**Hand-over after the visit: panel palletizing robot**

The customer builds handling lines for wood-panel plants and sells them through regional dealers. People still turn and stack large boards by hand there. They want a palletizing robot with a vacuum gripper, on its own stand. We should plan for 200 a year.

**Work**
- Rated 250 kg at the tool flange, gripper included, at 3,150 mm reach. The dealers' planners draw with these figures.
- Panels are 2,200 to 3,600 mm long, 1,400 to 1,600 mm wide and up to 90 kg. They are always carried level, and some are slightly bowed.
- Stack and conveyor lie on opposite sides, their centres 2,500 mm from the robot's axis. Panels are gripped and laid at 200 to 1,500 mm above the floor, some after a quarter turn.
- Three panels a minute, two shifts a day, in fine wood dust.
- A panel must not drop at once if the vacuum supply fails.
- After a month switched off, the robot must know its position.

**Site**
- An off-cut conveyor runs below the floor. Its drive, in a housing 1,900 × 900 mm and 400 mm high, stands at the robot's place and stays.
- Robot and stand may cover 3,200 × 1,200 mm of floor.
- The hall crane lifts 2,500 kg.

**Connections**
- Tool flange to ISO 9409-1-200-6-M12, because dealers also fit their own grippers.
- Suction comes from a remote blower through a 60 mm hose, compressed air through an 8 mm hose.
- The control cabinet is separate, with 400 V motor outputs and 24 V. It plugs in behind the robot.

**Our means**
We mill, turn, grind, cut, fold, weld and paint in house. Suppliers offer castings in all common metals, forgings, extrusions, mouldings, springs, gear units, motors, bearings, circuit boards and cable sets.

---

**Two stations five metres apart, and a conveyor underneath**

A portal is the first thought, but its columns would have to stand outside panels centred 2,500 mm either side of the axis. That is far beyond 3,200 × 1,200 mm of floor. An arm on one foot fits. The conveyor housing rules out a foot on the floor, so the stand is a bridge: a 25 mm deck on 10 mm webs, with legs at both ends. The opening is 2,116 mm between the floor plates and 455 mm high.

The panel always stays level, so the arm needs a waist, a lower arm, an upper arm and a turning wrist. A six-axis arm would carry two more wrist drives, whose mass comes out of the payload. I keep the wrist level with rods instead. Two parallelograms, joined by a triangle at the elbow, copy the frame's attitude to the wrist. Their rods are 45 × 4 mm tube.

The lower arm is 1,280 mm, the upper arm 1,350, the shoulder sits 300 ahead of the waist axis and the flange 260 ahead of the wrist pivot. The upper arm is driven from the shoulder by a 500 mm crank and a parallel rod, and that linkage must not fold flat. The controller therefore keeps the two arm angles within 70° of each other. The reach is then 560 + 1,280 sin 80° + 1,350 cos 10° = 3,150 mm. At 2,500 mm the cups touch a panel at 200 mm height with the lower arm 73° from upright and the upper arm 58° below level. At 1,500 mm the angles are 33° and 24°.

**What the shoulder has to hold**

With full payload about 550 kg hangs from the elbow. Level, that asks 550 × 9.81 × 1.28 = 6.9 kNm of the lower arm's drive, and the arm's own weight adds 0.9. A 32 Nm motor on a 201:1 cycloidal reducer gives 32 × 201 × 0.85 = 5.5 kNm, so the drive needs help.

A weight would have to swing with the arm. I use a spring balancer between elbow and frame: two nested springs of 18 and 14 mm wire, about 23.5 N/mm together. They pull 5.2 kN with the arm upright and 13 kN at 85°, where the lever is 316 mm: 4.1 kNm of relief. That leaves about 3.7 kNm. Hoses and cables are not weighed yet, so I carry 4.5 kNm as the worst case, to be tested. If a spring breaks, the 50 Nm motor brake still holds 50 × 201 = 10 kNm.

Putting the upper arm's drive at the elbow would be simpler than crank and rod. But reducer, motor and brake weigh over 100 kg, which adds 1.3 kNm and takes the lower arm's drive past its rating. So both drives sit coaxially in the frame's cheeks. Wrist, payload and upper arm ask about 5.2 kNm of the crank. A cast counterweight of some 240 kg, about 0.85 m behind the pivot, takes off 2 kNm.

At the 70° limit the rod's lever is only 500 × cos 70° = 171 mm, so 5.2 kNm becomes 30 kN, and the drive's 13 kNm peak 76 kN. Much of this goes back into the lower arm through a 100 × 180 × 34 ball bearing on the crank, rated 93 kN static. But the rod pulls 300 mm from the reducer's middle and the bearing sits at 217, so the peak can load it with 76 × 300 / 217 = 105 kN. Its true share has to be worked out before release, and a larger bearing fitted or the peak torque cut near the limit.

**Swinging a panel round**

The waist has the same motor on a hollow 185:1 reducer: 5 kNm rated, 9 kNm peak, 95°/s. I assume 3,000 kg m² with the payload at 2,500 mm. Then 9 kNm gives 3 rad/s², and a half turn takes about 2.5 s. Two of these, four strokes of 1.5 s and 2 s for gripping and releasing make 13 s. Gripper and panel have about 245 kg m², so the wrist must resist 740 Nm. Its 81:1 unit has a 1,200 Nm peak.

Hard limits back up the controller. Polyurethane buffers meet lower arm and crank 2° past their ranges, and a tipping pin in the base lets the waist turn 180° either way before it stops.

**Holding boards that are not flat**

One large suction plate would not follow a bowed board. The gripper has six beams 585 mm apart, each with seven 170 mm cups at 184 mm pitch. Each beam floats 30 mm on two sprung rods. The cups cover 3,095 × 1,274 mm, so the largest panel overhangs by 253 and 163 mm. The four middle beams cover 1,925 mm for the shortest panel, and each beam has its own valve.

At 0.4 bar a cup pulls about 700 N, so 28 cups give some 20 kN against 0.9 kN of panel weight. The surplus covers leakage through raw board. A non-return valve shuts the manifold's 42 litres in if the supply fails, and the valves of the four middle beams stay open to the manifold without current. Those of the two outer beams shut without it. If they opened too, a failure of the 24 V would let air in through the idle outer cups and could drop a shorter panel. The longest panel then also hangs on four beams, and 923 mm or 23 kg of it stick out beyond the last beam at each end. That beam carries 226 N from the end, 72 N from the span beside it and 104 Nm / 0.585 m = 178 N from the end's lever, 476 N in all. Its cups pull 4.9 kN.

The suction line runs overhead, where it can be seen and changed: a pipe on a post behind the base, a slack hose on two spring retractors, a pipe on the upper arm, an arched hose to a swivel, and a hose down to the gripper.

**How it is made**

At 200 a year sand castings pay for their patterns. Base, frame, both arms, crank and rod are ductile iron, the counterweight is grey iron, triangle and wrist housing are aluminium. They get 1.5° of draft or more, and the hollow ones cores. The lower arm's wall is 14 mm. In front it thickens to 28 toward the neck, where each swing of the waist twists it.

The upper arm is too long for our mills, so its pivots are bored straight through in a jig. Pressed steel liners supply the bearing shoulders. The stand is welded plate. A welded deck is not flat, so four 5 mm shims are ground to suit it. Pivot pins and shafts are turned and ground 42CrMo4. Gripper beams, spines and guide blocks are aluminium extrusions. Reducers, motor kits, brakes, bearings, valves and cups are bought.

**Cables, dust and position**

The cabinet's cables and the compressed air plug in at one panel behind the base. The harness rises through the hollow waist, where 1,085 mm of it in a sleeve takes the twist, then follows the arms, tied to pins. The connector box has a gland and sponge seals, the pivots have lip seals or sealed bearings. Up to 332 mm of the balancer's rod slide out into the dust and back, which would carry it into the bronze bush. A wiper pressed into the gland below the bush strips it off.

Resolvers on the motors give the position. With the cabinet off, a battery keeps the turn count: 17 Ah at 0.25 mA is over seven years.

**Assembly and service**

1. Weld the stand, grind the shims, bolt on the base.
2. Add the waist reducer and the frame.
3. Hang lower arm and crank between the cheeks, then push in reducers and motors from outside.
4. Add upper arm, rod, counterweight, the waist's motor, wrist and levelling rods.
5. Fit the balancer, closed beforehand in a press. Two M12 screws hold its springs whenever it comes off.
6. Fit harness, gripper, post and hoses.

**Check against the brief**

- 250 kg at 3,150 mm: reach met by geometry; holding torque within rating by estimate, to be tested.
- 90 kg panels: 110 kg remain if the gripper weighs the estimated 140 kg; to be weighed.
- Panel sizes: met at 2,200 mm and from about 3,100 mm up. Lengths between hang on the four middle beams and overhang by up to 585 mm at each end, so their sag is to be tested.
- Bowed boards: the beams follow by 30 mm along the length. Across it only the cups' lips give, which is to be tested.
- Stations, heights and quarter turn: met. The gripper's hose limits the wrist to −45° to 120°. A 3,600 mm panel turned lengthwise stays 170 mm from the floor plates. It has to be turned farther out, because its corners sweep a radius of 1,970 mm.
- Three a minute: 13 s of 20 by estimate, to be tested.
- Two shifts: to be tested. That is about 1.4 million partial spring strokes a year. A full one swings the outer spring's shear stress between about 270 and 690 N/mm². The life this gives has to be worked out, and thicker wire or a change interval chosen to suit.
- Dust: sealed as above; to be tested.
- Vacuum failure: the reserve is there; holding time on porous board is to be tested. If the 24 V fails, the outer beams shut and the four middle ones hold panels of any length. How far the ends of the longest then sag is to be tested.
- Position after a month: met on battery capacity, to be tested.
- Conveyor housing: met, with 108 mm at each side and 55 above.
- Floor: met, about 2,780 × 1,060 mm.
- Crane: met. The robot without gripper is about 1,900 kg and unbolts from the stand; the whole is about 3,100 kg.
- Flange, hoses and cabinet: met, with six M12 on a 200 mm circle, a 60 mm hose tail, an 8 mm push-in fitting and sockets behind the base.

Weak spots: the arched hose bends on about two diameters and is a wearing part. Its life stays open until it is tested; if it is short, the arch must be widened. The hose and the swivel's mast hold the upper arm between 0 and 85°. The wrist is kept under 60°/s, so that its brake alone can stop a panel. The upper arm needs a special boring bar.

design.py (build123d, millimetres) builds the pieces and their assembly, and ends with product, the parts list, where each made piece names the folder of its shop programs. Its other words: bodies: what moves as one, the first standing still; joins: how the copies of a body hold; joints: a tree, each at 0 in the pose drawn; stops: copies that meet at the end of a range; loops: pins that close a linkage; couples: gears, screws, belts and cables; followers: pushed along until they touch; springs: their two ends; cables: drawn only; order: each copy with the way it comes from, and how far; show: about six seconds of the product at work; stands: false if it is held, hung or bolted down; mounted: what a wall, door or bench holds; pushed: stays until it is moved on; yearly: how many are made in a year; spec: the ratings, loads, sizes and flows of such a product; drives: what moves each axis; tools: tool points with their payload; harnesses: wires and cables with their ends, holds and runs, cut to length. Part 1 of 6:

FILE: design.py
"""Four-axis palletizing robot, 3150 mm reach and 250 kg payload, on a bridge pedestal, with a vacuum gripper for wood panels."""

import functools
import math
from bisect import bisect
from collections import defaultdict, namedtuple
from itertools import accumulate

from build123d import *


# ---------------------------------------------------------------- axes and links
# Each link is drawn about its own pivot: x forward, y to the robot's left, z up.
STAND = 750  # pedestal height
SHOULDER_X, SHOULDER_Z = 300, 815
LOWER, UPPER, CRANK = 1280, 1350, 500
WRIST_OUT, WRIST_DOWN = 260, 250
REAR_PIVOT = (-430, 230)  # lower levelling rod, from axis 2 and from the elbow
FRONT_PIVOT = (390, 455)  # upper levelling rod, from the elbow and from the wrist pivot
BALANCER_RISE = 320  # its pin on the frame, above axis 2
HEADING, LEAN, DROOP = 185, 7, 7
BASE_HEADING = 270
RANGE_1, RANGE_2, RANGE_3, RANGE_4 = (-180, 180), (-42, 85), (-20, 120), (-300, 300)

# ---------------------------------------------------------------- fits and standards
DRAFT = 1.5
PRESS, SLIP, RUN = 0.05, 0.04, 0.1  # on diameter, put on or taken off the shaft; put on the seat where the shaft is bought
SNUG = 0.02  # bearing rings on m5 shafts and in N7 seats
PIN_PRESS, SHRINK = 0.06, 0.08  # ground pins, and chilled shafts and tubes, in ground seats
LEAD = 1  # lead-in chamfer
POINT = 1 / math.tan(math.radians(59))  # slope of a drill's point
PITCH = {3: 0.5, 4: 0.7, 5: 0.8, 6: 1, 8: 1.25, 10: 1.5, 12: 1.75, 16: 2, 20: 2.5, 24: 3}
CLEAR = {3: 3.4, 4: 4.5, 5: 5.5, 6: 6.6, 8: 9, 10: 11, 12: 13.5, 16: 17.5, 20: 22, 24: 26}
G14, G34 = (13.157, 1.337), (26.441, 1.814)  # ISO 228 pipe threads, made up with thread sealant: diameter, pitch
FORE, AFT, LEFT, RIGHT, UP, DOWN = (1, 0, 0), (-1, 0, 0), (0, 1, 0), (0, -1, 0), (0, 0, 1), (0, 0, -1)
ORIGIN = (0, 0, 0)
ON_FLOOR = (Align.CENTER, Align.CENTER, Align.MIN)
CUT = Mode.SUBTRACT

# ---------------------------------------------------------------- features
Holes = namedtuple("Holes", "spots way drill depth kind size reach pitch")
Seat = namedtuple("Seat", "at way steps")  # a stepped bore from the face at "at": (diameter, depth) from wide to narrow


def drilled(spots, way, d, depth):
    return Holes(spots, way, d, depth, "drill", d, depth, 0)


def tapped(spots, way, d, depth, pitch=None):
    pitch = pitch or PITCH[d]
    step = 0.1 if d - pitch < 13 else 0.25
    return Holes(spots, way, round(round((d - pitch) / step) * step, 2), depth + math.ceil(3 * pitch), "tap", d, depth, pitch)


def reamed(spots, way, d, depth):
    return Holes(spots, way, d - 0.25, depth + 0.5, "ream", d, depth, 0)


def tapped_floor(seat):
    """The thread through the floor of a bolted pin's seat."""
    return tapped([tuple(Vector(seat.at) + Vector(seat.way) * BOLTED_SEAT)], seat.way, 12, BOLTED_FLOOR + 4)


def polar(r, angle):
    return r * math.cos(math.radians(angle)), r * math.sin(math.radians(angle))


def ring_z(pcd, count, z, start=0, x=0, y=0):
    """A bolt circle about an upright axis."""
    return [(x + u, y + v, z) for u, v in (polar(pcd / 2, start + 360 * k / count) for k in range(count))]


def ring_y(pcd, count, y, start=0, x=0, z=0):
    """A bolt circle about a pivot axis."""
    return [(x + u, y, z + v) for u, v, _ in ring_z(pcd, count, 0, start)]


def aim(at, way, across=None):
    """A place whose z points that way."""
    return Plane(at, x_dir=across, z_dir=way).location


def chamfered(profile):
    """Corners (u, v) or (u, v, chamfer) as plain points."""
    points = []
    for before, corner, after in zip(profile[-1:] + profile[:-1], profile, profile[1:] + profile[:1]):
        if len(corner) == 2:
            points.append(corner)
            continue
        for other in (before, after):
            share = corner[2] / math.dist(corner[:2], other[:2])
            points.append((corner[0] + (other[0] - corner[0]) * share, corner[1] + (other[1] - corner[1]) * share))
    return points


def turn(profile, at=ORIGIN, way=UP, mode=Mode.ADD):
    """Revolves a half section of (radius, height) about the axis through at."""
    plane = Plane(at, z_dir=way)
    half = Face(Wire.make_polygon([plane.from_local_coords((r, 0, z)) for r, z in chamfered(profile)]))
    revolve(half, Axis(at, way), mode=mode)


def tube_section(bore, d, z0, z1, edge=0):
    corners = [(bore / 2, z0), (d / 2, z0), (d / 2, z1), (bore / 2, z1)]
    return [(r, z, edge) if r and edge else (r, z) for r, z in corners]


def cut_holes(*tables):
    cutters = []
    for holes in tables:
        r, tip = holes.drill / 2, holes.drill / 2 * POINT
        wall = [(holes.size / 2, -1), (holes.size / 2, holes.reach)] + ([(r, holes.reach), (r, holes.depth)] if holes.kind != "drill" else [])
        half = Face(Wire.make_polygon([(u, 0, v) for u, v in [(0, -1), *wall, (0, holes.depth + tip)]]))
        cutters += [aim(spot, holes.way) * Solid.revolve(half, 360, Axis.Z) for spot in holes.spots]
    if cutters:
        add(cutters, mode=CUT)


def cut_seats(*seats):
    for seat in seats:
        mouth = seat.steps[0][0] / 2
        wall, top = [(0, 0), (mouth + LEAD, 0)], LEAD
        for d, depth in seat.steps:
            wall, top = wall + [(d / 2, top), (d / 2, depth)], depth
        turn(wall + [(0, top)], seat.at, seat.way, CUT)


def belt(circles, plane=Plane.XY, grow=0):
    """The outline that runs anticlockwise round circles (u, v, radius); a negative radius is a hollow."""
    circles = [(Vector(u, v), r + grow) for u, v, r in circles]
    if len(circles) == 1:
        return plane * Face(Wire.make_circle(circles[0][1], Plane(circles[0][0])))
    spans = []
    for (a, ra), (b, rb) in zip(circles, circles[1:] + circles[:1]):
        out = (b - a).normalized().rotate(Axis.Z, -math.degrees(math.acos((ra - rb) / (b - a).length)))
        spans.append((a + out * ra, b + out * rb))
    edges = []
    for (p, q), (onward, _) in zip(spans, spans[1:] + spans[:1]):
        edges += [Edge.make_line(p, q), Edge.make_tangent_arc(q, q - p, onward)]
    return plane * Face(Wire(edges))


def oblong(u0, u1, v0, v1, r):
    return [(u0 + r, v0 + r, r), (u1 - r, v0 + r, r), (u1 - r, v1 - r, r), (u0 + r, v1 - r, r)]


def side(y):
    """The side view (x, z) at y."""
    return Plane.XZ.offset(-y)


def drafted(circles, plane, height, edge=0, draft=DRAFT):
    """An outline drawn out of the sand along the plane's normal (or against it), its far edge rounded."""
    far = plane.offset(height)
    ends = belt(circles, plane), belt(circles, far, -abs(height) * math.tan(math.radians(draft)))
    solid = Solid.make_loft([face.outer_wire() for face in ends], ruled=True)
    rim = [e for e in solid.edges() if abs(far.to_local_coords(e @ 0.5).Z) < 0.01]
    return solid.fillet(edge, rim) if edge else solid


def slab(circles, y0, y1, edge=0, parting=0):
    """A side outline from y0 to y1, with draft away from the parting."""
    start = min(max(parting, y0), y1)
    halves = [drafted(circles, side(start), start - y, edge) for y in (y0, y1) if y != start]
    return halves[0].fuse(halves[1]) if halves[1:] else halves[0]


def boss(x, z, root, face, d):
    """A drafted boss along y, d across at its face."""
    height = abs(face - root)
    turn([(0, 0), (d / 2 + height * math.tan(math.radians(DRAFT)), 0), (d / 2, height), (0, height)], (x, root, z), LEFT if face > root else RIGHT)


def revolved(profile, *holes):
    """A round piece from its half section, with its holes."""
    with BuildPart() as piece:
        turn(profile)
        cut_holes(*holes)
    return piece.part


def section(x, y0, y1, z0, z1, n, mid, slope):
    """The outline across X at x: y0 to y1 wide at height mid, z0 to z1 high. n: 2 an ellipse, 3 full, 6 nearly square; (above, below) if they differ. Both halves lean in from mid by slope, the draft."""
    y, half, edges = (y0 + y1) / 2, (y1 - y0) / 2, []
    for high, power in zip((z1 - mid, z0 - mid), n if isinstance(n, tuple) else (n, n)):
        lean = min(slope * abs(high), 0.6 * half)
        turns = [k * math.pi / 400 for k in range(401)]
        rise = [abs(math.sin(t)) ** (2 / power) if 0 < k < 400 else 0 for k, t in enumerate(turns)]
        fine = [Vector(x, y + (half - lean * r) * math.copysign(abs(math.cos(t)) ** (2 / power), math.cos(t)), mid + high * r) for t, r in zip(turns, rise)]
        run = [0, *accumulate((b - a).length for a, b in zip(fine, fine[1:]))]
        spots = [(bisect(run, s := run[-1] * k / 12) - 1, s) for k in range(1, 12)]
        points = [fine[0], *(fine[i] + (fine[i + 1] - fine[i]) * ((s - run[i]) / (run[i + 1] - run[i])) for i, s in spots), fine[-1]]
        ways = [Vector(0, -lean, way * high).normalized() * (run[-1] / 12) for way in (1, -1)]
        edges.append(Edge.make_spline(points, ways, parameters=list(range(13)), scale=False))
    return Wire(edges)


def even(rows):
    """Rows at even steps, on curves that pass through the given ones and never overshoot them: a loft through uneven sections bulges."""
    flat = [(*r[:5], *(r[5] if isinstance(r[5], tuple) else (r[5], r[5])), r[6]) for r in rows]
    steps = [math.hypot(b[0] - a[0], max(abs(v - u) for u, v in zip(a[1:5], b[1:5]))) for a, b in zip(flat, flat[1:])]
    rates = [[(v - u) / h for u, v in zip(a, b)] for a, b, h in zip(flat, flat[1:], steps)]
    slopes = [rates[0], *([2 * p * q / (p + q) if p * q > 0 else 0 for p, q in zip(a, b)] for a, b in zip(rates, rates[1:])), rates[-1]]
    out, count = [], 20
    for i in range(count):
        s, k = i * sum(steps) / (count - 1), 0
        while k < len(steps) - 1 and s > steps[k]:
            s, k = s - steps[k], k + 1
        t, h = s / steps[k], steps[k]
        r = [(1 + 2 * t) * (1 - t) ** 2 * a + t * (1 - t) ** 2 * h * p + t * t * (3 - 2 * t) * b + t * t * (t - 1) * h * q for a, b, p, q in zip(flat[k], flat[k + 1], slopes[k], slopes[k + 1])]
        out.append((*r[:5], (r[5], r[6]), r[7]))
    return out


def body(rows, at, wall=0, draft=2):
    """A smooth solid along the plane's X through rows (x, y0, y1, z0, z1, fullness), parted at z = 0; with wall, the room inside it."""
    rows = even([(x, y0 + wall, y1 - wall, z0 + wall, z1 - wall, n, 0) for x, y0, y1, z0, z1, n in rows])
    return Solid.make_loft([at * section(*row, math.tan(math.radians(draft))) for row in rows])


# ---------------------------------------------------------------- reducers: sizes at their faces
Reducer = namedtuple("Reducer", "flange flange_t body case_pcd case_count output output_pcd output_count pilot")  # body and pilot are ground to h7
WAIST = Reducer(570, 30, 470, 525, 24, 400, 300, 12, 200)
SHOULDER = Reducer(420, 22, 360, 392, 16, 300, 205, 12, 150)
HAND = Reducer(232, 18, 190, 212, 12, 160, 100, 8, 60)
PILOT_T = 6
MOTOR_1_AT, MOTOR_1_Z = polar(220, 120), 440
MOTOR_PILOT, MOTOR_PCD, MOTOR_PAD = 110, 215, 188
PIN_D, PIN_DEPTH = 40, 40  # rod pins and their seats
BOLTED_SEAT, BOLTED_FLOOR = 30, 29  # in aluminium a pin is also drawn onto its collar by its cap's screw, which goes into the floor of the seat
EYE_BORE, EYE_RING, EYE_W, EYE_OFF = 80, 28, 44, 28  # spherical roller bearing, eye width, eye's middle from the pin's face
CABLE_PIN_D, CABLE_PIN_L, TIE_GROOVES, TIE_GROOVE_D, TIE_GROOVE_W = 16, 160, (100, 144), 11, 12  # the harness is tied into their grooves
PLUG, SMALL_PLUG = (16, 1.5), (10, 1)  # oil plugs: DIN 908 on flat faces, DIN 906 on round ones
ZERO_D = 8  # reamed holes on both sides of each axis line up at its zero, where a gauge's pins enter them
TOOLING_D = 7  # holes by which large castings are screwed to the table

# ---------------------------------------------------------------- base
FOOT_H, NECK_Z, BOX_H, BASE_WALL, RELIEF_H, RELIEF_W = 100, 205, 200, 18, 14, 400
BOX_REAR, BOX_FRONT, BOX_HALF = -690, -400, 380
FOOT = [(20, 0, 425), (BOX_REAR + 36, BOX_HALF - 36, 30), (BOX_REAR + 36, 36 - BOX_HALF, 30)]
NECK = [(0, 80), (335, 80), (325, 101), (240, 118), (208, 135), (198, 160), (196, NECK_Z), (0, NECK_Z)]
NECK_ROOM = [(0, 40), (310, 40), (300, 84), (200, 104), (168, 122), (150, 146), (105, 150), (100, 165), (0, 165)]
ANCHOR_R, ANCHOR_ANGLES, ANCHOR_SPREAD, ANCHOR_SINK = 372, (48, 132, 228, 312), 6, 20
ANCHOR_SPOTS = [(*polar(ANCHOR_R, a + s * ANCHOR_SPREAD), FOOT_H) for a in ANCHOR_ANGLES for s in (-1, 1)]
ANCHOR_SEATS = [Seat(spot, DOWN, [(58, ANCHOR_SINK)]) for spot in ANCHOR_SPOTS]
TUBE_D, TUBE_FOOT = 130, 126
BASE_SEAT = Seat((0, 0, NECK_Z), DOWN, [(WAIST.pilot + RUN, PILOT_T + 1), (TUBE_FOOT, 41)])
PANEL_W, PANEL_H, PANEL_Z, PANEL_T, PANEL_SUNK = 690, 165, 107, 4, 8
PANEL_X = BOX_REAR + PANEL_SUNK
BASE_ANCHORS = drilled([(x, y, z - ANCHOR_SINK) for x, y, z in ANCHOR_SPOTS], DOWN, 25, FOOT_H)
BASE_DOWELS = reamed([(*polar(ANCHOR_R, a), 0) for a in ANCHOR_ANGLES[::2]], UP, 20, 24)
BASE_REDUCER = tapped(ring_z(WAIST.output_pcd, WAIST.output_count, NECK_Z), DOWN, 20, 36)
BASE_COVER = tapped([(x, y, BOX_H) for x in (BOX_REAR + 22, BOX_FRONT - 22) for y in (-300, 0, 300)], DOWN, 6, 13)
BASE_PANEL = tapped([(PANEL_X, y, PANEL_Z + z) for y in (-332, -110, 110, 332) for z in (-73, 73)], FORE, 6, 12)
BASE_TOOLING = drilled([(x, y, FOOT_H) for x, v in ((-365, 250), (385, 110)) for y in (-v, v)], DOWN, TOOLING_D, BASE_WALL + 2)
# The connector box is closed: a floor, a gland in its front wall, and sponge strips in rebates under cover and panel
BOX_FLOOR, BOX_WALL, ENTRY_D, ENTRY_Z, STRIP_W, STRIP_T, REBATE = 30, 34, 75, 80, 8, 6, 4
BOX_MOUTH, PANEL_MOUTH = oblong(BOX_REAR + 38, BOX_FRONT - 38, 12 - BOX_HALF, BOX_HALF - 12, 20), oblong(-318, 318, PANEL_Z - 59, PANEL_Z + 59, 12)
# The frame's lug tips the stop pin over in its slot, so that axis 1 is stopped 2 degrees past half a turn either way.
STOP_Y, STOP_Z, STOP_T, STOP_TILT, STOP_PIVOT = 337, 45, 30, 13, 20
STOP_FOOT_R, STOP_TIP_R, STOP_L = 35, 18, 270
STOP_FLANK = math.radians(STOP_TILT) - math.asin((STOP_FOOT_R - STOP_TIP_R) / STOP_L)
BASE_STOP = reamed([(0, 424, STOP_Z)], RIGHT, STOP_PIVOT, 123)
DRAIN_R, DRAIN_ANGLE, DRAIN_Z, DRAIN_D = 125, 15, 178, 12  # from the bottom of the waist reducer out through the neck
BASE_DRAIN = tapped([(*polar(197, DRAIN_ANGLE), DRAIN_Z)], (*polar(-1, DRAIN_ANGLE), 0), PLUG[0], 16, PLUG[1])
BASE_OIL_WAYS = [drilled(BASE_DRAIN.spots, BASE_DRAIN.way, DRAIN_D, 80), drilled([(*polar(DRAIN_R, DRAIN_ANGLE), NECK_Z)], DOWN, 10, NECK_Z - DRAIN_Z)]
BASE_HOLES = [BASE_ANCHORS, BASE_DOWELS, BASE_REDUCER, BASE_COVER, BASE_PANEL, BASE_STOP, BASE_DRAIN, *BASE_OIL_WAYS, reamed([(0, -STOP_Y, FOOT_H)], DOWN, ZERO_D, BASE_WALL + 2)]


@functools.cache
def base_skin():
    with BuildPart() as skin:
        add(drafted(FOOT, Plane.XY, FOOT_H, 12))
        add(drafted(oblong(BOX_REAR, BOX_FRONT, -BOX_HALF - 20, BOX_HALF + 20, 30), Plane.XY, BOX_H, 6))
        turn(NECK)
        with BuildSketch(side(130)):  # cable tunnel from the box to the neck
            Polygon((BOX_FRONT - 20, 90), (-150, 90), (-150, 150), (BOX_FRONT - 20, 180), align=None)
        tunnel = extrude(amount=260, mode=Mode.PRIVATE)
        add(tunnel & drafted(oblong(BOX_FRONT - 60, -100, -120, 120, 20), Plane.XY.offset(85), 100, draft=8))
    return skin.part


@functools.cache
def base_room():
    with BuildPart() as room:
        add(drafted([(20, 0, 425 - BASE_WALL), (BOX_REAR + 70, 320, 30), (BOX_REAR + 70, -320, 30)], Plane.XY.offset(-10), FOOT_H - BASE_WALL + 10, 8))
        turn(NECK_ROOM)
        for angle in ANCHOR_ANGLES:
            add(drafted([(*polar(ANCHOR_R + 8, angle + s * ANCHOR_SPREAD), 52) for s in (-1, 1)], Plane.XY.offset(FOOT_H), -FOOT_H - 20), mode=CUT)
        add(drafted(oblong(-72, 72, STOP_Y - 48, 430, 20), Plane.XY.offset(FOOT_H), -FOOT_H - 20), mode=CUT)  # round the stop pin
        add(drafted(oblong(BOX_FRONT - 60, -60, -90, 90, 25), Plane.XY.offset(40), 95, 15))
        split(bisect_by=Plane.YZ.offset(BOX_FRONT - 4))
        add(drafted(BOX_MOUTH, Plane.XY.offset(-10), RELIEF_H + 10))
        extrude(belt(BOX_MOUTH, Plane.XY.offset(BOX_FLOOR)), BOX_H - BOX_FLOOR, dir=UP)
        extrude(belt(BOX_MOUTH, Plane.XY.offset(BOX_H), STRIP_W), REBATE, dir=DOWN)
        turn(tube_section(0, ENTRY_D, -10, BOX_WALL + 20), (BOX_FRONT, 0, ENTRY_Z), AFT)
        extrude(belt(PANEL_MOUTH, Plane.YZ.offset(BOX_REAR - 10)), 70, dir=FORE)
        extrude(belt(PANEL_MOUTH, Plane.YZ.offset(PANEL_X), STRIP_W), REBATE, dir=FORE)
        extrude(belt(oblong(-PANEL_W / 2 - 3, PANEL_W / 2 + 3, PANEL_Z - PANEL_H / 2 - 2, PANEL_Z + PANEL_H / 2 + 2, 8), Plane.YZ.offset(PANEL_X)), 18, dir=AFT)
        extrude(belt(oblong(-RELIEF_W / 2, RELIEF_W / 2, -10, RELIEF_H, 6), Plane.YZ.offset(BOX_REAR - 10)), 1160, dir=FORE)
        waist, mouth = (((STOP_FOOT_R + RUN) / math.cos(STOP_FLANK) + rise * math.tan(STOP_FLANK), STOP_Z + rise) for rise in (30, 70))
        flank = [(waist[0], -10), waist, mouth]
        with BuildSketch(side(STOP_Y)):
            Polygon(*flank, *((-x, z) for x, z in flank[::-1]), align=None)
        extrude(amount=STOP_T / 2 + 1, both=True)
    return room.part


def make_base():
    with BuildPart() as base:
        add(base_skin())
        add(base_room(), mode=CUT)
        cut_seats(BASE_SEAT, *ANCHOR_SEATS)
        cut_holes(BASE_TOOLING, *BASE_HOLES)
    return base.part


def make_sealing_strip(mouth=BOX_MOUTH):
    with BuildPart() as strip:
        extrude(belt(mouth, grow=STRIP_W), STRIP_T, dir=UP)
        extrude(belt(mouth), STRIP_T, dir=UP, mode=CUT)
    return strip.part


# ---------------------------------------------------------------- turning frame
CHEEK_IN, CHEEK_OUT, CHEEK_FACE, CHEEK_WALL = 220, 368, 375, 45
SKIRT_D, SKIRT_Z, WAIST_FACE, GEAR_ROOF, DECK_Z, SILL_Z = 620, 280, 315, 395, 428, 455
CHEEK = [(385, 412, 40), (SHOULDER_X, SHOULDER_Z, 248), (75, 412, 40)]
HORN_AT = (SHOULDER_X + REAR_PIVOT[0], SHOULDER_Z + REAR_PIVOT[1])
HORN, HORN_IN = [(*HORN_AT, 50), (170, 790, 60), (270, 985, 60)], -318
LUG_AT, LUG_FACE = (SHOULDER_X, SHOULDER_Z + BALANCER_RISE), 262
LUG = [(*LUG_AT, 46), (215, 1010, 25), (385, 1010, 25)]
LIFT_Z, LAMP_AT, PANEL_DEPTH = 885, (250, 455), 10
FRAME_WAIST_SEAT = Seat((0, 0, SKIRT_Z), UP, [(WAIST.flange + 6, WAIST_FACE - SKIRT_Z), (WAIST.body + RUN, 66)])
FRAME_SEAL_SEAT = Seat((0, 0, GEAR_ROOF - 5), UP, [(160, 12), (140, 40)])
FRAME_MOTOR_SEAT = Seat((*MOTOR_1_AT, MOTOR_1_Z), DOWN, [(MOTOR_PILOT, 8), (70, 50)])
FRAME_CHEEK_SEATS = [Seat((SHOULDER_X, s * CHEEK_FACE, SHOULDER_Z), (0, -s, 0), [(SHOULDER.body + RUN, CHEEK_WALL + 1)]) for s in (1, -1)]
FRAME_PIN_SEATS = [Seat((LUG_AT[0], LUG_FACE, LUG_AT[1]), RIGHT, [(PIN_D, 43)]), Seat((HORN_AT[0], -CHEEK_FACE, HORN_AT[1]), LEFT, [(PIN_D, PIN_DEPTH + 2)])]
FRAME_WAIST = tapped(ring_z(WAIST.case_pcd, WAIST.case_count, WAIST_FACE, 7.5), UP, 12, 24)
FRAME_CHEEKS = [tapped(ring_y(SHOULDER.case_pcd, SHOULDER.case_count, s * CHEEK_FACE, 0, SHOULDER_X, SHOULDER_Z), (0, -s, 0), 12, 27) for s in (1, -1)]
FRAME_MOTOR = tapped(ring_z(MOTOR_PCD, 4, MOTOR_1_Z, 45, *MOTOR_1_AT), DOWN, 12, 22)
FRAME_LAMP = tapped([(LAMP_AT[0] + u, CHEEK_OUT - PANEL_DEPTH, LAMP_AT[1]) for u in (-52, 52)], RIGHT, 5, 10)
STOP_LUG = oblong(-25, 25, SKIRT_Z + 2, 340, 4)  # meets the stop pin
STOP_STEP, FLUTE_W, FLUTE_DEPTH, FLUTE_TOP = 15, 38, 5, 358
FRAME_STOP_HOLES = [tapped([(*polar(SKIRT_D / 2, a), 318)], (*polar(-1, a), 0), 12, 12) for a in range(STOP_STEP - 90, 270, STOP_STEP)]  # take blocks that meet it sooner
# Buffers stop axes 2 and 3 just past their ranges. at, way: the link's pad and its slope; angle: of the axis; root: the far side of the frame's lug
Buffer = namedtuple("Buffer", "at way angle root")
BUFFER_D, BUFFER_H, BUFFER_STUD, OVERRUN, ZERO_Y = 50, 25, 14, 2, 190
LOWER_PAD_R, LOWER_PAD_Y, LOWER_PAD_ANGLES = 215, 183, (28, 122)
CRANK_PADS = [(-178, -168, 114), (-205, -165, -118)]
LOWER_PADS = [ring_y(2 * LOWER_PAD_R, 1, LOWER_PAD_Y, angle)[0] for angle in LOWER_PAD_ANGLES]
BUFFERS = [Buffer(LOWER_PADS[0], LOWER_PAD_ANGLES[0] - 90, RANGE_2[1] + OVERRUN, [(345, 625, 12), (300, 420, 6), (400, 420, 6)]),
           Buffer(LOWER_PADS[1], LOWER_PAD_ANGLES[1] + 90, RANGE_2[0] - OVERRUN, [(45, 760, 6), (104, 795, 10)]),
           Buffer(CRANK_PADS[0], 90, RANGE_3[1] + OVERRUN, [(496, 795, 10), (555, 760, 6), (560, 900, 6)]),
           Buffer(CRANK_PADS[1], -90, RANGE_3[0] - OVERRUN, [(150, 420, 6), (220, 420, 6)])]
BUFFER_SEATS = [Pos(SHOULDER_X, 0, SHOULDER_Z) * Rot(0, b.angle, 0) * Pos(b.at) * Rot(0, -90 - b.way, 0) * Pos(0, 0, -BUFFER_H) for b in BUFFERS]
FRAME_BUFFERS = [tapped([tuple(seat.position)], tuple(-seat.z_axis.direction), 10, BUFFER_STUD + 3) for seat in BUFFER_SEATS]
FRAME_ZEROS = [reamed([(0, -STOP_Y, SKIRT_Z + 3)], UP, ZERO_D, 58), *(reamed([(SHOULDER_X - s * 243, s * ZERO_Y, SHOULDER_Z)], (s, 0, 0), ZERO_D, 60) for s in (1, -1))]
BRACKET_AT, BRACKET_BOLTS = (-12, 100, DECK_Z), [(45, 45), (150, 45)]
FRAME_BRACKET = tapped([(BRACKET_AT[0] + x, BRACKET_AT[1] + y, DECK_Z) for x, y in BRACKET_BOLTS], DOWN, 10, 17)
FRAME_LIFT_HOLES = [tapped([(x, s * (CHEEK_OUT - 3), 402) for x in (-100, -55)], (0, -s, 0), 16, 28) for s in (1, -1)]
FRAME_CABLE_PINS = reamed([(205, 60, DECK_Z), (-45, -300, DECK_Z), (-16, 345, DECK_Z)], DOWN, CABLE_PIN_D, 22)
FRAME_OIL = tapped([(-30, -170, DECK_Z)], DOWN, PLUG[0], 38, PLUG[1])
FRAME_LEVEL = tapped([(-SKIRT_D / 2, 0, 376)], FORE, PLUG[0], 29, PLUG[1])  # oil level of axis 1
FRAME_TOOLING = [drilled([(x, s * (CHEEK_OUT - PANEL_DEPTH), 540) for x in (115, 275)], (0, -s, 0), TOOLING_D, 30) for s in (1, -1)] + [drilled([(x, s * y, 372) for x, y in ((-112, 303), (-85, 312), (335, 130), (335, 60)) for s in (1, -1)], UP, TOOLING_D, 60)]
FRAME_HOLES = [FRAME_WAIST, *FRAME_CHEEKS, FRAME_MOTOR, FRAME_LAMP, *FRAME_STOP_HOLES, *FRAME_LIFT_HOLES, FRAME_CABLE_PINS, FRAME_OIL, FRAME_LEVEL, FRAME_BRACKET, *FRAME_BUFFERS, *FRAME_ZEROS]


@functools.cache
def frame_skin():
    with BuildPart() as skin:
        add(slab(oblong(-130, 200, 376, DECK_Z + 12, 18), 3 - CHEEK_OUT, CHEEK_OUT - 3, 5))
        split(bisect_by=Plane.XY.offset(DECK_Z), keep=Keep.BOTTOM)  # flat rear deck
        turn(tube_section(0, SKIRT_D, SKIRT_Z, DECK_Z))
        add(slab(CHEEK, -CHEEK_OUT, CHEEK_OUT, 20))
        flute = drafted(oblong(-FLUTE_W / 2, FLUTE_W / 2, SKIRT_Z + 6, FLUTE_TOP, 8), Plane.YZ.offset(SKIRT_D / 2 + 1), -FLUTE_DEPTH - 1, draft=20)
        with PolarLocations(0, 360 // STOP_STEP, STOP_STEP / 2):
            add(flute, mode=CUT)
        add(slab(STOP_LUG, -STOP_Y - 18, 10 - SKIRT_D / 2))
        add(slab(HORN, 4 - CHEEK_OUT, HORN_IN, 12))
        add(slab(LUG, CHEEK_IN - 5, LUG_FACE - 5, 8))
        for s in (1, -1):
            boss(SHOULDER_X, SHOULDER_Z, s * 340, s * CHEEK_FACE, SHOULDER.flange + 6)
            add(drafted([(340, 425, 22), (385, 590, 22), (115, 590, 22), (120, 425, 22)], side(s * (CHEEK_OUT + 2)), s * (PANEL_DEPTH + 2), draft=25)
                - Solid.make_cylinder(SHOULDER.flange / 2 + 12, 800, Plane((SHOULDER_X, -400, SHOULDER_Z), z_dir=LEFT)), mode=CUT)
        boss(*HORN_AT, -340, -CHEEK_FACE, 70)
        boss(*LUG_AT, 240, LUG_FACE, 70)
    return skin.part


@functools.cache
def frame_room():
    with BuildPart() as room:
        extrude(belt([(CHEEK_IN - 30, SILL_Z + 30, 30), (CHEEK_IN - 10, 1200, 10), (10 - CHEEK_IN, 1200, 10), (30 - CHEEK_IN, 620, 30), (-190, 545, -30), (-130, SILL_Z + 30, 30)], Plane.YZ.offset(340)), 230, dir=FORE)
        extrude(belt(oblong(-CHEEK_IN, CHEEK_IN, DECK_Z, 1210, 15), Plane.YZ.offset(20)), 350, dir=FORE)
        for s in (1, -1):
            add(drafted([(365, 468, 30), (SHOULDER_X, SHOULDER_Z, 222), (95, 468, 30)], side(s * (CHEEK_IN - 30)), -s * (CHEEK_FACE - CHEEK_WALL - CHEEK_IN + 30), 10))
            extrude(belt(oblong(s * 290 - 26, s * 290 + 26, LIFT_Z - 28, LIFT_Z + 28, 16), Plane.YZ.offset(480)), 90, dir=FORE)  # lifting eye
        for buffer, seat in zip(BUFFERS, BUFFER_SEATS):
            corners, y = [(seat * Pos(u, 0, -6)).position for u in (BUFFER_D / 2, -BUFFER_D / 2)], abs(buffer.at[1]) - BUFFER_D / 2 - 3
            s = math.copysign(1, buffer.at[1])
            extrude(belt([(p.X, p.Z, 6) for p in corners] + buffer.root, side(s * y)), CHEEK_IN + 10 - y, dir=(0, s, 0), mode=CUT)
    return room.part


@functools.cache
def frame_gear_room():
    with BuildPart() as room:
        turn([(0, SKIRT_Z - 20), (WAIST.flange / 2, SKIRT_Z - 20), (WAIST.flange / 2, WAIST_FACE - 3), (WAIST.body / 2 - 3, WAIST_FACE - 3), (WAIST.body / 2 - 3, 343), (WAIST.body / 2 + 3, 343), (WAIST.body / 2 + 3, 356, 3), (285, 358, 6), (285, GEAR_ROOF, 6), (95, GEAR_ROOF), (92, GEAR_ROOF - 5), (0, GEAR_ROOF - 5)])
        turn(tube_section(0, 76, 346, GEAR_ROOF), (*MOTOR_1_AT, 0))
    return room.part


@functools.cache
def frame_motor_pad(stock=0):
    (x, y), half = MOTOR_1_AT, MOTOR_PAD / 2
    return Solid.extrude(belt(oblong(x - half, x + half, y - half, y + half, 20), Plane.XY.offset(GEAR_ROOF + 3)), (0, 0, MOTOR_1_Z + stock - GEAR_ROOF - 3))


def make_frame():
    with BuildPart() as frame:
        add(frame_skin())
        add([frame_room(), frame_gear_room()], mode=CUT)
        add(frame_motor_pad())
        cut_seats(FRAME_WAIST_SEAT, FRAME_SEAL_SEAT, FRAME_MOTOR_SEAT, *FRAME_CHEEK_SEATS, *FRAME_PIN_SEATS)
        cut_holes(*FRAME_TOOLING, *FRAME_HOLES)
    return frame.part


def make_buffer():
    return revolved([(0, -BUFFER_STUD), (5, -BUFFER_STUD, 0.6), (5, 0), (BUFFER_D / 2, 0), (BUFFER_D / 2, BUFFER_H, 3), (0, BUFFER_H)])


# ---------------------------------------------------------------- what holds the harness
BRACKET_W, BRACKET_H, BRACKET_FOOT, BRACKET_T = 195, 352, 70, 6
CLAMP_W, CLAMP_L, CLAMP_H, CLAMP_PITCH, CLAMP_GRIP = 70, 30, 58, 52, 44  # DIN 3015 size 5
BRACKET_CORNER = [(BRACKET_W, BRACKET_H - 85), (CLAMP_W + 5, BRACKET_H)]  # cut off for the lower arm
TRUNK_D, BRANCH_D = 35, 25  # the whole harness, and what goes on to axes 3 and 4
CLAMP_SPOTS = {TRUNK_D: (CLAMP_W / 2, 0, BRACKET_H - 20), BRANCH_D: (BRACKET_W - CLAMP_W / 2, 0, BRACKET_H - 110)}
BRACKET_CLAMPS = tapped([(x + s * CLAMP_PITCH / 2, y, z) for x, y, z in CLAMP_SPOTS.values() for s in (-1, 1)], LEFT, 6, BRACKET_T + 2)
CABLE_PIN = [(0, 0), ((CABLE_PIN_D + PRESS) / 2, 0, 1), ((CABLE_PIN_D + PRESS) / 2, 45), (7.75, 47), (7.75, CABLE_PIN_L, 1), (0, CABLE_PIN_L)]


def make_cable_bracket():
    with BuildPart() as bracket:
        with BuildSketch(Plane.YZ):
            with Locations((BRACKET_FOOT, BRACKET_H)):
                RectangleRounded(2 * BRACKET_FOOT, 2 * BRACKET_H, 2 * BRACKET_T)
                RectangleRounded(2 * (BRACKET_FOOT - BRACKET_T), 2 * (BRACKET_H - BRACKET_T), BRACKET_T, mode=CUT)
            Rectangle(BRACKET_FOOT, BRACKET_H, align=Align.MIN, mode=Mode.INTERSECT)
        extrude(amount=BRACKET_W)
        with BuildSketch(Plane.XZ):
            Polygon(BRACKET_CORNER[0], (BRACKET_W, BRACKET_H), BRACKET_CORNER[1], align=None)
        extrude(amount=-BRACKET_T, mode=CUT)
        cut_holes(drilled([(x, y, 0) for x, y in BRACKET_BOLTS], UP, CLEAR[10], BRACKET_T), BRACKET_CLAMPS)
    return bracket.part


def make_cable_clamp(bore=TRUNK_D):
    with BuildPart() as clamp:  # both halves as one
        Box(CLAMP_W, CLAMP_L, CLAMP_H, align=ON_FLOOR)
        turn(tube_section(0, bore, -CLAMP_L, CLAMP_L), (0, 0, CLAMP_H / 2), LEFT, CUT)
        with Locations(*[(s * CLAMP_PITCH / 2, 0, CLAMP_H) for s in (-1, 1)]):
            CounterBoreHole(CLEAR[6] / 2, 6, CLAMP_H - CLAMP_GRIP)
    return clamp.part


def make_cable_gland():
    return revolved(tube_section(TRUNK_D, ENTRY_D, 0, BOX_WALL, 1))  # its insert has a hole for each wire


def make_cable_pin():
    with BuildPart() as pin:
        turn(CABLE_PIN)
        for z in TIE_GROOVES:
            turn(tube_section(TIE_GROOVE_D, CABLE_PIN_D + 1, z - TIE_GROOVE_W / 2, z + TIE_GROOVE_W / 2), mode=CUT)
    return pin.part


# ---------------------------------------------------------------- lower arm
HUB_FACE, HUB_D, LEG_FACE, HEAD_HALF, ELBOW_D = 215, 330, -102, 75, 70
LEG_BORE, LEG_RING_D, LEG_RING_W = 100, 180, 34  # the ball bearing on the crank, which takes the parallel rod's force back into the arm
ALONG_LOWER = Plane(ORIGIN, x_dir=UP, z_dir=LEFT)
# along the arm, rear, front, right, left, fullness
LOWER_ROWS = [(-20, -118, 138, -92, 188, 5), (60, -114, 168, -93, 192, 5), (170, -98, 192, -96, 190, 5), (330, -68, 200, -108, 174, 5), (600, -58, 186, -138, 152, 4.6),
              (850, -56, 156, -116, 122, 4.2), (1010, -57, 122, -76, 76, 4), (1130, -60, 96, -70, 70, 4.5), (LOWER, -64, 64, -66, 66, 5)]
LOWER_BAND = [(x, front - 60, front + proud, -44, 50, 8) for (x, _, front, *_), proud in zip(LOWER_ROWS[1:7], (7, 7, 7, 7, 7, -6))]  # raised along its front
LOWER_WALL, ARCH, SLOT_HALF = 14, (-55, 150, 80), 30
SLOT_FLOOR, SLOT_ROUND, SLOT_WALL = 1090, 28, 28  # each swing of axis 1 twists the neck, so its cable slot ends round, in a front wall that thickens toward the head
LOWER_CORE = [(x, rear, front - (SLOT_WALL - LOWER_WALL) * (x > SLOT_FLOOR), *rest) for x, rear, front, *rest in LOWER_ROWS[1:-1]]
ELBOW_HUB, ELBOW_WEB = 120, 6  # the hub across the head's slot, and half the web on which both shafts seat
LOWER_PINS = [(40, 196, 260), (45, 128, 880)]
LOWER_HAND_HOLE = [(0, LOWER_PINS[1][2] + z, 50) for z in (-50, 0)]  # in its back, to the upper tie
LOWER_HUB_SEAT = Seat((0, HUB_FACE, 0), RIGHT, [(SHOULDER.pilot + RUN, PILOT_T + 1)])
LOWER_LEG_SEAT = Seat((0, LEG_FACE, 0), LEFT, [(LEG_RING_D - SNUG, LEG_RING_W + 3), (LEG_RING_D - 16, 68)])  # 1 mm deeper than the bearing sits: the reducers set the width
LOWER_HEAD_SEATS = [Seat((0, s * HEAD_HALF, LOWER), (0, -s, 0), [(ELBOW_D, HEAD_HALF - ELBOW_WEB)]) for s in (1, -1)]
LOWER_HUB = tapped(ring_y(SHOULDER.output_pcd, SHOULDER.output_count, HUB_FACE), RIGHT, 16, 32)
LOWER_CABLE_PINS = reamed(LOWER_PINS, RIGHT, CABLE_PIN_D, 45)
LOWER_TOOLING = [drilled([(-30, low, 200), (130, low, 200), (40, high, 980)], way, TOOLING_D, 45) for low, high, way in ((192, 90, RIGHT), (-100, -90, LEFT))]
LOWER_HOLES = [LOWER_HUB, LOWER_CABLE_PINS, drilled([(0, ELBOW_WEB, LOWER)], RIGHT, CLEAR[20], 2 * ELBOW_WEB + 1), reamed([(-HUB_D / 2 - 1, ZERO_Y, 0)], FORE, ZERO_D, 16)]


@functools.cache
def lower_arm_skin():
    with BuildPart() as skin:
        add(body(LOWER_ROWS, ALONG_LOWER))
        add(body(LOWER_BAND, ALONG_LOWER))
        boss(0, 0, ARCH[1] - 5, HUB_FACE, HUB_D)
        boss(0, 0, ARCH[0] + 5, LEG_FACE, 284)
        for s in (1, -1):
            boss(0, LOWER, 0, s * HEAD_HALF, 156)
        for x, y, z in LOWER_PINS:
            boss(x, z, y - 40, y, 44)
        for angle, behind in zip(LOWER_PAD_ANGLES, ((0, 45), (-45, 0))):  # lugs that meet the buffers
            add(Rot(0, -angle, 0) * slab(oblong(HUB_D / 2 - 15, LOWER_PAD_R + 30, *behind, 10), LOWER_PAD_Y - 45, LOWER_PAD_Y + 26, 4))
    return skin.part


@functools.cache
def lower_arm_room():
    with BuildPart() as room:
        add(body(LOWER_CORE, ALONG_LOWER, LOWER_WALL))
        add(body(LOWER_BAND, ALONG_LOWER, LOWER_WALL))  # keeps the wall even behind the band
        for y0, y1 in ((ARCH[1] - 2, HUB_FACE), (LEG_FACE, ARCH[0] + 2)):
            turn(tube_section(0, 280, y0, y1), way=LEFT, mode=CUT)
        add(slab([(0, 0, 55)], 0, HUB_FACE + 30))
        extrude(belt(oblong(ARCH[0], ARCH[1], -230, ARCH[2], 50), Plane.YZ.offset(-190)), 380, dir=FORE)
        add(slab([(130, SLOT_FLOOR + 30, 30), (100, 1360, 30), (-80, 1360, 30), (-80, 1200, 30), (-32, 1148, -20), (20, SLOT_FLOOR + 30, 30)], -SLOT_HALF, SLOT_HALF, SLOT_ROUND))
        extrude(belt(LOWER_HAND_HOLE, Plane.YZ), 90, dir=AFT)
        turn(tube_section(0, ELBOW_HUB, -HEAD_HALF, HEAD_HALF), (0, 0, LOWER), LEFT, CUT)
    return room.part


def make_lower_arm():
    with BuildPart() as arm:
        add(lower_arm_skin())
        add(lower_arm_room(), mode=CUT)
        cut_seats(LOWER_HUB_SEAT, LOWER_LEG_SEAT, *LOWER_HEAD_SEATS)
        cut_holes(*LOWER_TOOLING, *LOWER_HOLES)
    return arm.part


# ---------------------------------------------------------------- upper arm
EAR_IN, EAR_OUT, EAR_FACE, TIP_HALF, FORK_HALF, FORK_GAP, FORK_BORE = 80, 126, 145, 80, 85, 36, 50
# along the arm, underside, top, half width, fullness
UPPER_SHAPE = [(-CRANK, -44, 50, 76, 5), (-390, -26, 122, 90, 4.5), (-310, -4, 186, 104, 4.5), (-190, 28, 262, 117, 4.5), (0, 60, 305, 121, 4.5), (250, 68, 295, 112, 4.5),
               (640, 35, 235, 95, 4.2), (1000, -15, 160, 83, 4.2), (1230, -50, 92, 75, 4.5), (UPPER, -56, 56, 72, 5)]
UPPER_ROWS = [(x, low, high, -half, half, n) for x, low, high, half, n in UPPER_SHAPE]
UPPER_WALL = 10
EAR = [(0, 0, 96), (235, 118, 30), (-190, 95, 30)]
WINDOWS = [[(-40, 212, 35), (120, 196, 35)], [(395, 174, 31), (565, 147, 31)]]
CABLE_WINDOW = [(1095, 52, 28), (1165, 36, 28)]
UPPER_PINS = [(305, 118, 180), (940, 96, 86)]
UPPER_HAND_HOLE = [(UPPER_PINS[1][0] + x, 0, 45) for x in (-30, 30)]  # in its underside, to the front tie
PIPE_BOSSES = [(-125, 130, 185), (215, 130, 172)]
FIXING_BOSSES = [(-280, 113, 120), (670, 99, 160), (662, 99, 104), (1238, 80, 45), (1228, 80, -8)]  # for the user's own equipment
# The pivots are line-bored straight through. Pressed liners with countersunk heads give the taper bearings their square shoulders
Liner = namedtuple("Liner", "d length seat shoulder bore")
ELBOW_LINER, WRIST_LINER, LINER_HEAD, LINER_PRESS = Liner(120, EAR_FACE - EAR_IN, 110 - SNUG, 45, 100), Liner(90, 40, 80 - SNUG, 28, 70), 5, 0.04
UPPER_EAR_SEATS = [Seat((0, s * EAR_FACE, 0), (0, -s, 0), [(ELBOW_LINER.d, ELBOW_LINER.length + 1)]) for s in (1, -1)]
UPPER_TIP_SEATS = [Seat((UPPER, s * TIP_HALF, 0), (0, -s, 0), [(WRIST_LINER.d, TIP_HALF)]) for s in (1, -1)]
FORK_SEATS = [Seat((-CRANK, s * FORK_HALF, 0), (0, -s, 0), [(FORK_BORE, FORK_HALF - FORK_GAP + 1)]) for s in (1, -1)]
UPPER_CABLE_PINS = reamed(UPPER_PINS, RIGHT, CABLE_PIN_D, 30)
UPPER_PIPE = tapped(PIPE_BOSSES, RIGHT, 10, 34)
UPPER_HOLES = [UPPER_CABLE_PINS, UPPER_PIPE, tapped(FIXING_BOSSES, RIGHT, 8, 20)]


@functools.cache
def upper_arm_skin():
    with BuildPart() as skin:
        add(body(UPPER_ROWS, Plane.XZ))
        for s in (1, -1):
            add(slab(EAR, *sorted((s * EAR_IN, s * EAR_OUT)), 12))
            boss(0, 0, s * 100, s * EAR_FACE, 150)
            boss(UPPER, 0, 0, s * TIP_HALF, 132)
            boss(-CRANK, 0, 0, s * FORK_HALF, 124)
        for x, y, z in UPPER_PINS + PIPE_BOSSES:
            boss(x, z, y - 30, y, 40)
        for x, y, z in FIXING_BOSSES:
            boss(x, z, y - 30, y, 32)
    return skin.part


@functools.cache
def upper_arm_room():
    with BuildPart() as room:
        add(body(UPPER_ROWS[1:-1] + [(1280, -50, 74, -72, 72, 4.5)], Plane.XZ, UPPER_WALL))
        for window in WINDOWS:
            add(slab([(x, z, r + 3) for x, z, r in window], -150, 150))
        add(slab([(0, 0, 104), (190, 85, 30), (-90, 85, 30)], 1 - EAR_IN, EAR_IN - 1, 10))
        add(slab([(-CRANK, 0, 76), (-CRANK, -60, 74), (-330, -50, 50)], -FORK_GAP, FORK_GAP, 6))
        add(slab(CABLE_WINDOW, 0, 110))
        extrude(belt(UPPER_HAND_HOLE, Plane.XY.offset(50)), 100, dir=DOWN)
        extrude(belt([(-235, 0, 42), (-165, 0, 42)], Plane.XY.offset(170)), 140, dir=UP)
    return room.part


def make_upper_arm():
    with BuildPart() as arm:
        add(upper_arm_skin())
        add(upper_arm_room(), mode=CUT)
        cut_seats(*UPPER_EAR_SEATS, *UPPER_TIP_SEATS, *FORK_SEATS)
        for seat in UPPER_EAR_SEATS + UPPER_TIP_SEATS:
            r, sunk = seat.steps[0][0] / 2, LINER_HEAD + LEAD
            turn([(0, 0), (r + sunk, 0), (r, sunk), (0, sunk)], seat.at, seat.way, CUT)
        cut_holes(*UPPER_HOLES)
    return arm.part


def liner_section(liner):
    """Its head's face lies on z = 0."""
    r, head = (liner.d + LINER_PRESS) / 2, liner.d / 2 + LINER_HEAD
    return [(liner.bore / 2, -liner.length, 0.5), (r, -liner.length, LEAD), (r, r - head - LEAD), (head, -LEAD), (head, 0),
            (liner.seat / 2, 0, LEAD), (liner.seat / 2, -liner.shoulder), (liner.bore / 2, -liner.shoulder, 0.5)]


def make_liner(liner=ELBOW_LINER):
    return revolved(liner_section(liner))


# ---------------------------------------------------------------- crank, counterweight and parallel rod
WEIGHT_FACE, WEIGHT_FLANGE_T, CRANK_SPOT = -620, 30, 100
ALONG_CRANK = Plane(ORIGIN, x_dir=AFT, z_dir=UP)
CRANK_ROWS = [(40, 152, 200, -130, 130, 5), (130, 148, 201, -116, 114, 4.8), (250, 106, 198, -100, 66, 4.2), (335, 35, 176, -96, 24, 4), (420, -62, 122, -96, 64, 4), (CRANK, -76, 78, -96, 70, 4.5), (600, -82, 82, -80, 76, 5)]
CRANK_HUB = [(0, -HUB_FACE), (HUB_D / 2, -HUB_FACE), (HUB_D / 2, -165, 6), (100, -150), (62, -120), (62, LEG_FACE + 2), (0, LEG_FACE + 2)]
CRANK_WALL, CRANK_WINDOW = 24, [(-300, -28, 24), (-235, -16, 24)]
CRANK_SPIGOT_D, CRANK_SPIGOT_END = LEG_BORE + SNUG, LEG_FACE + 2 + LEG_RING_W
WEIGHT_FLANGE = oblong(-150, 150, -92, 84, 24)
WEIGHT_BOLTS = [(y, z) for y in (-122, 122) for z in (-62, 54)]
CRANK_HUB_SEAT = Seat((0, -HUB_FACE, 0), LEFT, [(SHOULDER.pilot + RUN, PILOT_T + 1)])
CRANK_REDUCER = tapped(ring_y(SHOULDER.output_pcd, SHOULDER.output_count, -HUB_FACE), LEFT, 16, 32)
CRANK_WEIGHT = drilled([(WEIGHT_FACE, y, z) for y, z in WEIGHT_BOLTS], FORE, CLEAR[20], WEIGHT_FLANGE_T + 2)
CRANK_DOWELS = reamed([(WEIGHT_FACE, y, -4) for y in (-122, 122)], FORE, 12, 16)
CRANK_TOOLING = [drilled([(-215, near, 32), (-215, near, -58), (-560, far, 20)], way, TOOLING_D, 50) for near, far, way in ((-202, -82, LEFT), (-104, 82, RIGHT))]
CRANK_HOLES = [CRANK_REDUCER, CRANK_WEIGHT, CRANK_DOWELS, reamed([(HUB_D / 2, -ZERO_Y, 0)], AFT, ZERO_D, 16)]
# side outlines of the counterweight at its middle, its humps and its ends, which pass under the balancer
WEIGHT_SECTIONS = [(0, [(-650, -88, 22), (-650, 100, 22), (-885, 234, 22), (-912, 232, 22), (-1000, 90, 22), (-950, -192, 22), (-840, -180, 22)]),
                   (135, [(-654, -84, 22), (-654, 96, 22), (-885, 230, 22), (-910, 228, 22), (-995, 88, 22), (-946, -188, 22), (-842, -176, 22)]),
                   (190, [(-790, -70, 20), (-790, 22, 20), (-932, 152, 20), (-950, 150, 20), (-987, 86, 20), (-942, -188, 20), (-870, -180, 20)]),
                   (300, [(-873, -50, 16), (-876, 10, 16), (-952, 102, 16), (-963, 100, 16), (-973, 86, 16), (-935, -189, 16), (-900, -185, 16)])]

WEIGHT_ROOM = [(70, [(-700, -70, 14), (-700, -48, 14), (-850, 18, 14), (-935, 44, 14), (-952, 30, 14), (-918, -142, 14), (-830, -130, 14)]),
               (95, [(-700, -64, 14), (-700, 74, 14), (-880, 184, 14), (-892, 182, 14), (-954, 78, 14), (-916, -140, 14), (-832, -128, 14)]),
               (115, [(-712, -60, 14), (-712, 68, 14), (-880, 176, 14), (-894, 175, 14), (-952, 76, 14), (-914, -138, 14), (-835, -126, 14)]),
               (170, [(-830, -60, 13), (-830, 12, 13), (-924, 100, 13), (-934, 98, 13), (-948, 72, 13), (-912, -136, 13), (-880, -130, 13)]),
               (250, [(-892, -50, 12), (-894, 0, 12), (-932, 50, 12), (-937, 49, 12), (-939, 40, 12), (-914, -120, 12), (-908, -120, 12)])]
WEIGHT_CRANK = tapped(CRANK_WEIGHT.spots, AFT, 20, 36)
HUMP_FOOT, HUMP_SLOPE = (-639, 119), 30
WEIGHT_HUMPS = [tapped([ring_y(2 * u, 1, y, 180 - HUMP_SLOPE, *HUMP_FOOT)[0] for u in along for y in (-95, 95)], ring_y(2, 1, 0, 270 - HUMP_SLOPE)[0], d, 1.5 * d)
                for d, along in ((20, (50, 110)), (10, (210,)))]  # for lifting eyes
WEIGHT_HOLES = [WEIGHT_CRANK, reamed(CRANK_DOWELS.spots, AFT, 12, 16), *WEIGHT_HUMPS]
ROD_HALF = 28
ROD_ROWS = [(30, -34, 34, -21, 21, 4), (160, -28, 28, -23, 23, 3.5), (LOWER / 2, -36, 36, -30, 30, 3.5), (LOWER - 160, -28, 28, -23, 23, 3.5), (LOWER - 30, -34, 34, -21, 21, 4)]


def eye_seat(x, z, half):
    """The seat of a spherical roller bearing in the middle of an eye, entered from the left."""
    return Seat((x, half, z), RIGHT, [(EYE_BORE - SNUG, half + EYE_RING / 2), (72, 2 * half + 1)])


ROD_SEATS = [eye_seat(0, z, ROD_HALF) for z in (0, LOWER)]
ROD_TOOLING = drilled([(0, ROD_HALF + 3, z) for z in (85, LOWER / 2 - 60, LOWER - 85)], RIGHT, TOOLING_D, 2 * ROD_HALF + 6)


@functools.cache
def crank_skin():
    with BuildPart() as skin:
        add(body(CRANK_ROWS, ALONG_CRANK))
        turn(CRANK_HUB, way=LEFT)
        for x, y, z in CRANK_PADS:
            add(drafted([(x, y, BUFFER_D / 2 + 2)], Plane.XY, z))
        turn(tube_section(0, CRANK_SPOT - 4, -FORK_HALF, FORK_HALF), (-CRANK, 0, 0), LEFT)
        extrude(belt(WEIGHT_FLANGE, Plane.YZ.offset(WEIGHT_FACE)), WEIGHT_FLANGE_T, dir=FORE)
    return skin.part


@functools.cache
def rod_swing(half):
    """The room that the parallel rod sweeps in crank and counterweight."""
    return slab([(-CRANK, 0, 70), (-250, 62, 20), (-250, 290, 20), (-1040, 290, 20), (-1040, 165, 20)], -half, half, 6)


@functools.cache
def crank_room():
    with BuildPart() as room:
        add(body([(175, 130, 200, -108, 104, 4.5)] + CRANK_ROWS[2:5], ALONG_CRANK, CRANK_WALL))
        add(slab(CRANK_WINDOW, -HUB_FACE - 20, -140))
        turn([(0, -HUB_FACE - 20), (70, -HUB_FACE - 20), (68, -170, 8), (28, -140), (28, CRANK_SPIGOT_END + 20), (0, CRANK_SPIGOT_END + 20)], way=LEFT)
    return room.part


def make_crank():
    with BuildPart() as crank:
        add(crank_skin())
        turn([(0, LEG_FACE), (CRANK_SPIGOT_D / 2, LEG_FACE), (CRANK_SPIGOT_D / 2, CRANK_SPIGOT_END, LEAD), (0, CRANK_SPIGOT_END)], way=LEFT)
        add(rod_swing(FORK_GAP), mode=CUT)
        add(crank_room(), mode=CUT)
        turn(tube_section(0, CRANK_SPOT, FORK_HALF, FORK_HALF + 40), (-CRANK, 0, 0), RIGHT, CUT)
        cut_seats(CRANK_HUB_SEAT, *FORK_SEATS)
        cut_holes(*CRANK_TOOLING, *CRANK_HOLES)
    return crank.part


@functools.cache
def counterweight_skin():
    with BuildPart() as skin:
        sections = [(-y, circles) for y, circles in WEIGHT_SECTIONS[:0:-1]] + WEIGHT_SECTIONS
        loft([belt(circles, side(y)) for y, circles in sections], ruled=True)
        add(drafted([(y, z, r + 6) for y, z, r in WEIGHT_FLANGE], Plane.YZ.offset(WEIGHT_FACE - 60), 60, draft=5))
    return skin.part


@functools.cache
def counterweight_room():
    with BuildPart() as room:  # cored so that the walls freeze sound
        sections = [(-y, circles) for y, circles in WEIGHT_ROOM[::-1]] + WEIGHT_ROOM
        loft([belt(circles, side(y)) for y, circles in sections], ruled=True)
        extrude([belt([(y, -50, 30)], Plane.YZ.offset(-890)) for y in (-110, 110)], 140, dir=AFT)
    return room.part


def make_counterweight():
    with BuildPart() as weight:
        add(counterweight_skin())
        add(counterweight_room(), mode=CUT)
        add(rod_swing(FORK_GAP + 16), mode=CUT)
        cut_holes(*WEIGHT_HOLES)
    return weight.part


@functools.cache
def parallel_rod_skin():
    with BuildPart() as skin:
        add(body(ROD_ROWS, ALONG_LOWER))
        for z in (0, LOWER):
            for s in (1, -1):
                boss(0, z, 0, s * ROD_HALF, 118)
    return skin.part


def make_parallel_rod():
    with BuildPart() as rod:
        add(parallel_rod_skin())
        cut_seats(*ROD_SEATS)
        cut_holes(ROD_TOOLING)
    return rod.part


# ---------------------------------------------------------------- levelling triangle and rods
TRIANGLE = [(0, 0, 78), (*FRONT_PIVOT, 52), (*REAR_PIVOT, 52)]
TRIANGLE_Y, TRIANGLE_PARTING, TRIANGLE_HUB, TRIANGLE_FRONT = (-325, -285), -310, (-332, -172), -212
TRIANGLE_POCKETS = [[(45, 110, 14), (262, 352, 14), (-15, 300, 14)], [(-10, 105, 14), (-68, 288, 14), (-325, 228, 14), (-85, 75, 14)]]
TRIANGLE_HUB_SEATS = [Seat((0, TRIANGLE_HUB[1], 0), RIGHT, [(80 - SNUG, 28), (70, 80)]), Seat((0, TRIANGLE_HUB[0], 0), LEFT, [(80 - SNUG, 60), (70, 80)])]
TRIANGLE_PIN_SEATS = [Seat((FRONT_PIVOT[0], TRIANGLE_FRONT, FRONT_PIVOT[1]), RIGHT, [(PIN_D, BOLTED_SEAT)]), Seat((REAR_PIVOT[0], -CHEEK_FACE, REAR_PIVOT[1]), LEFT, [(PIN_D, BOLTED_SEAT)])]
TRIANGLE_PIN_THREADS = [tapped_floor(seat) for seat in TRIANGLE_PIN_SEATS]
TRIANGLE_TOOLING = drilled([(x, TRIANGLE_Y[0], z) for x, z in ((225, 332), (-280, 222), (55, 150))], LEFT, TOOLING_D, 22)
LINK_D, LINK_WALL, EYE_D, EYE_NECK, EYE_SOCKET = 45, 4, 108, 280, 25
EYE_SEAT = eye_seat(0, 0, EYE_W / 2)
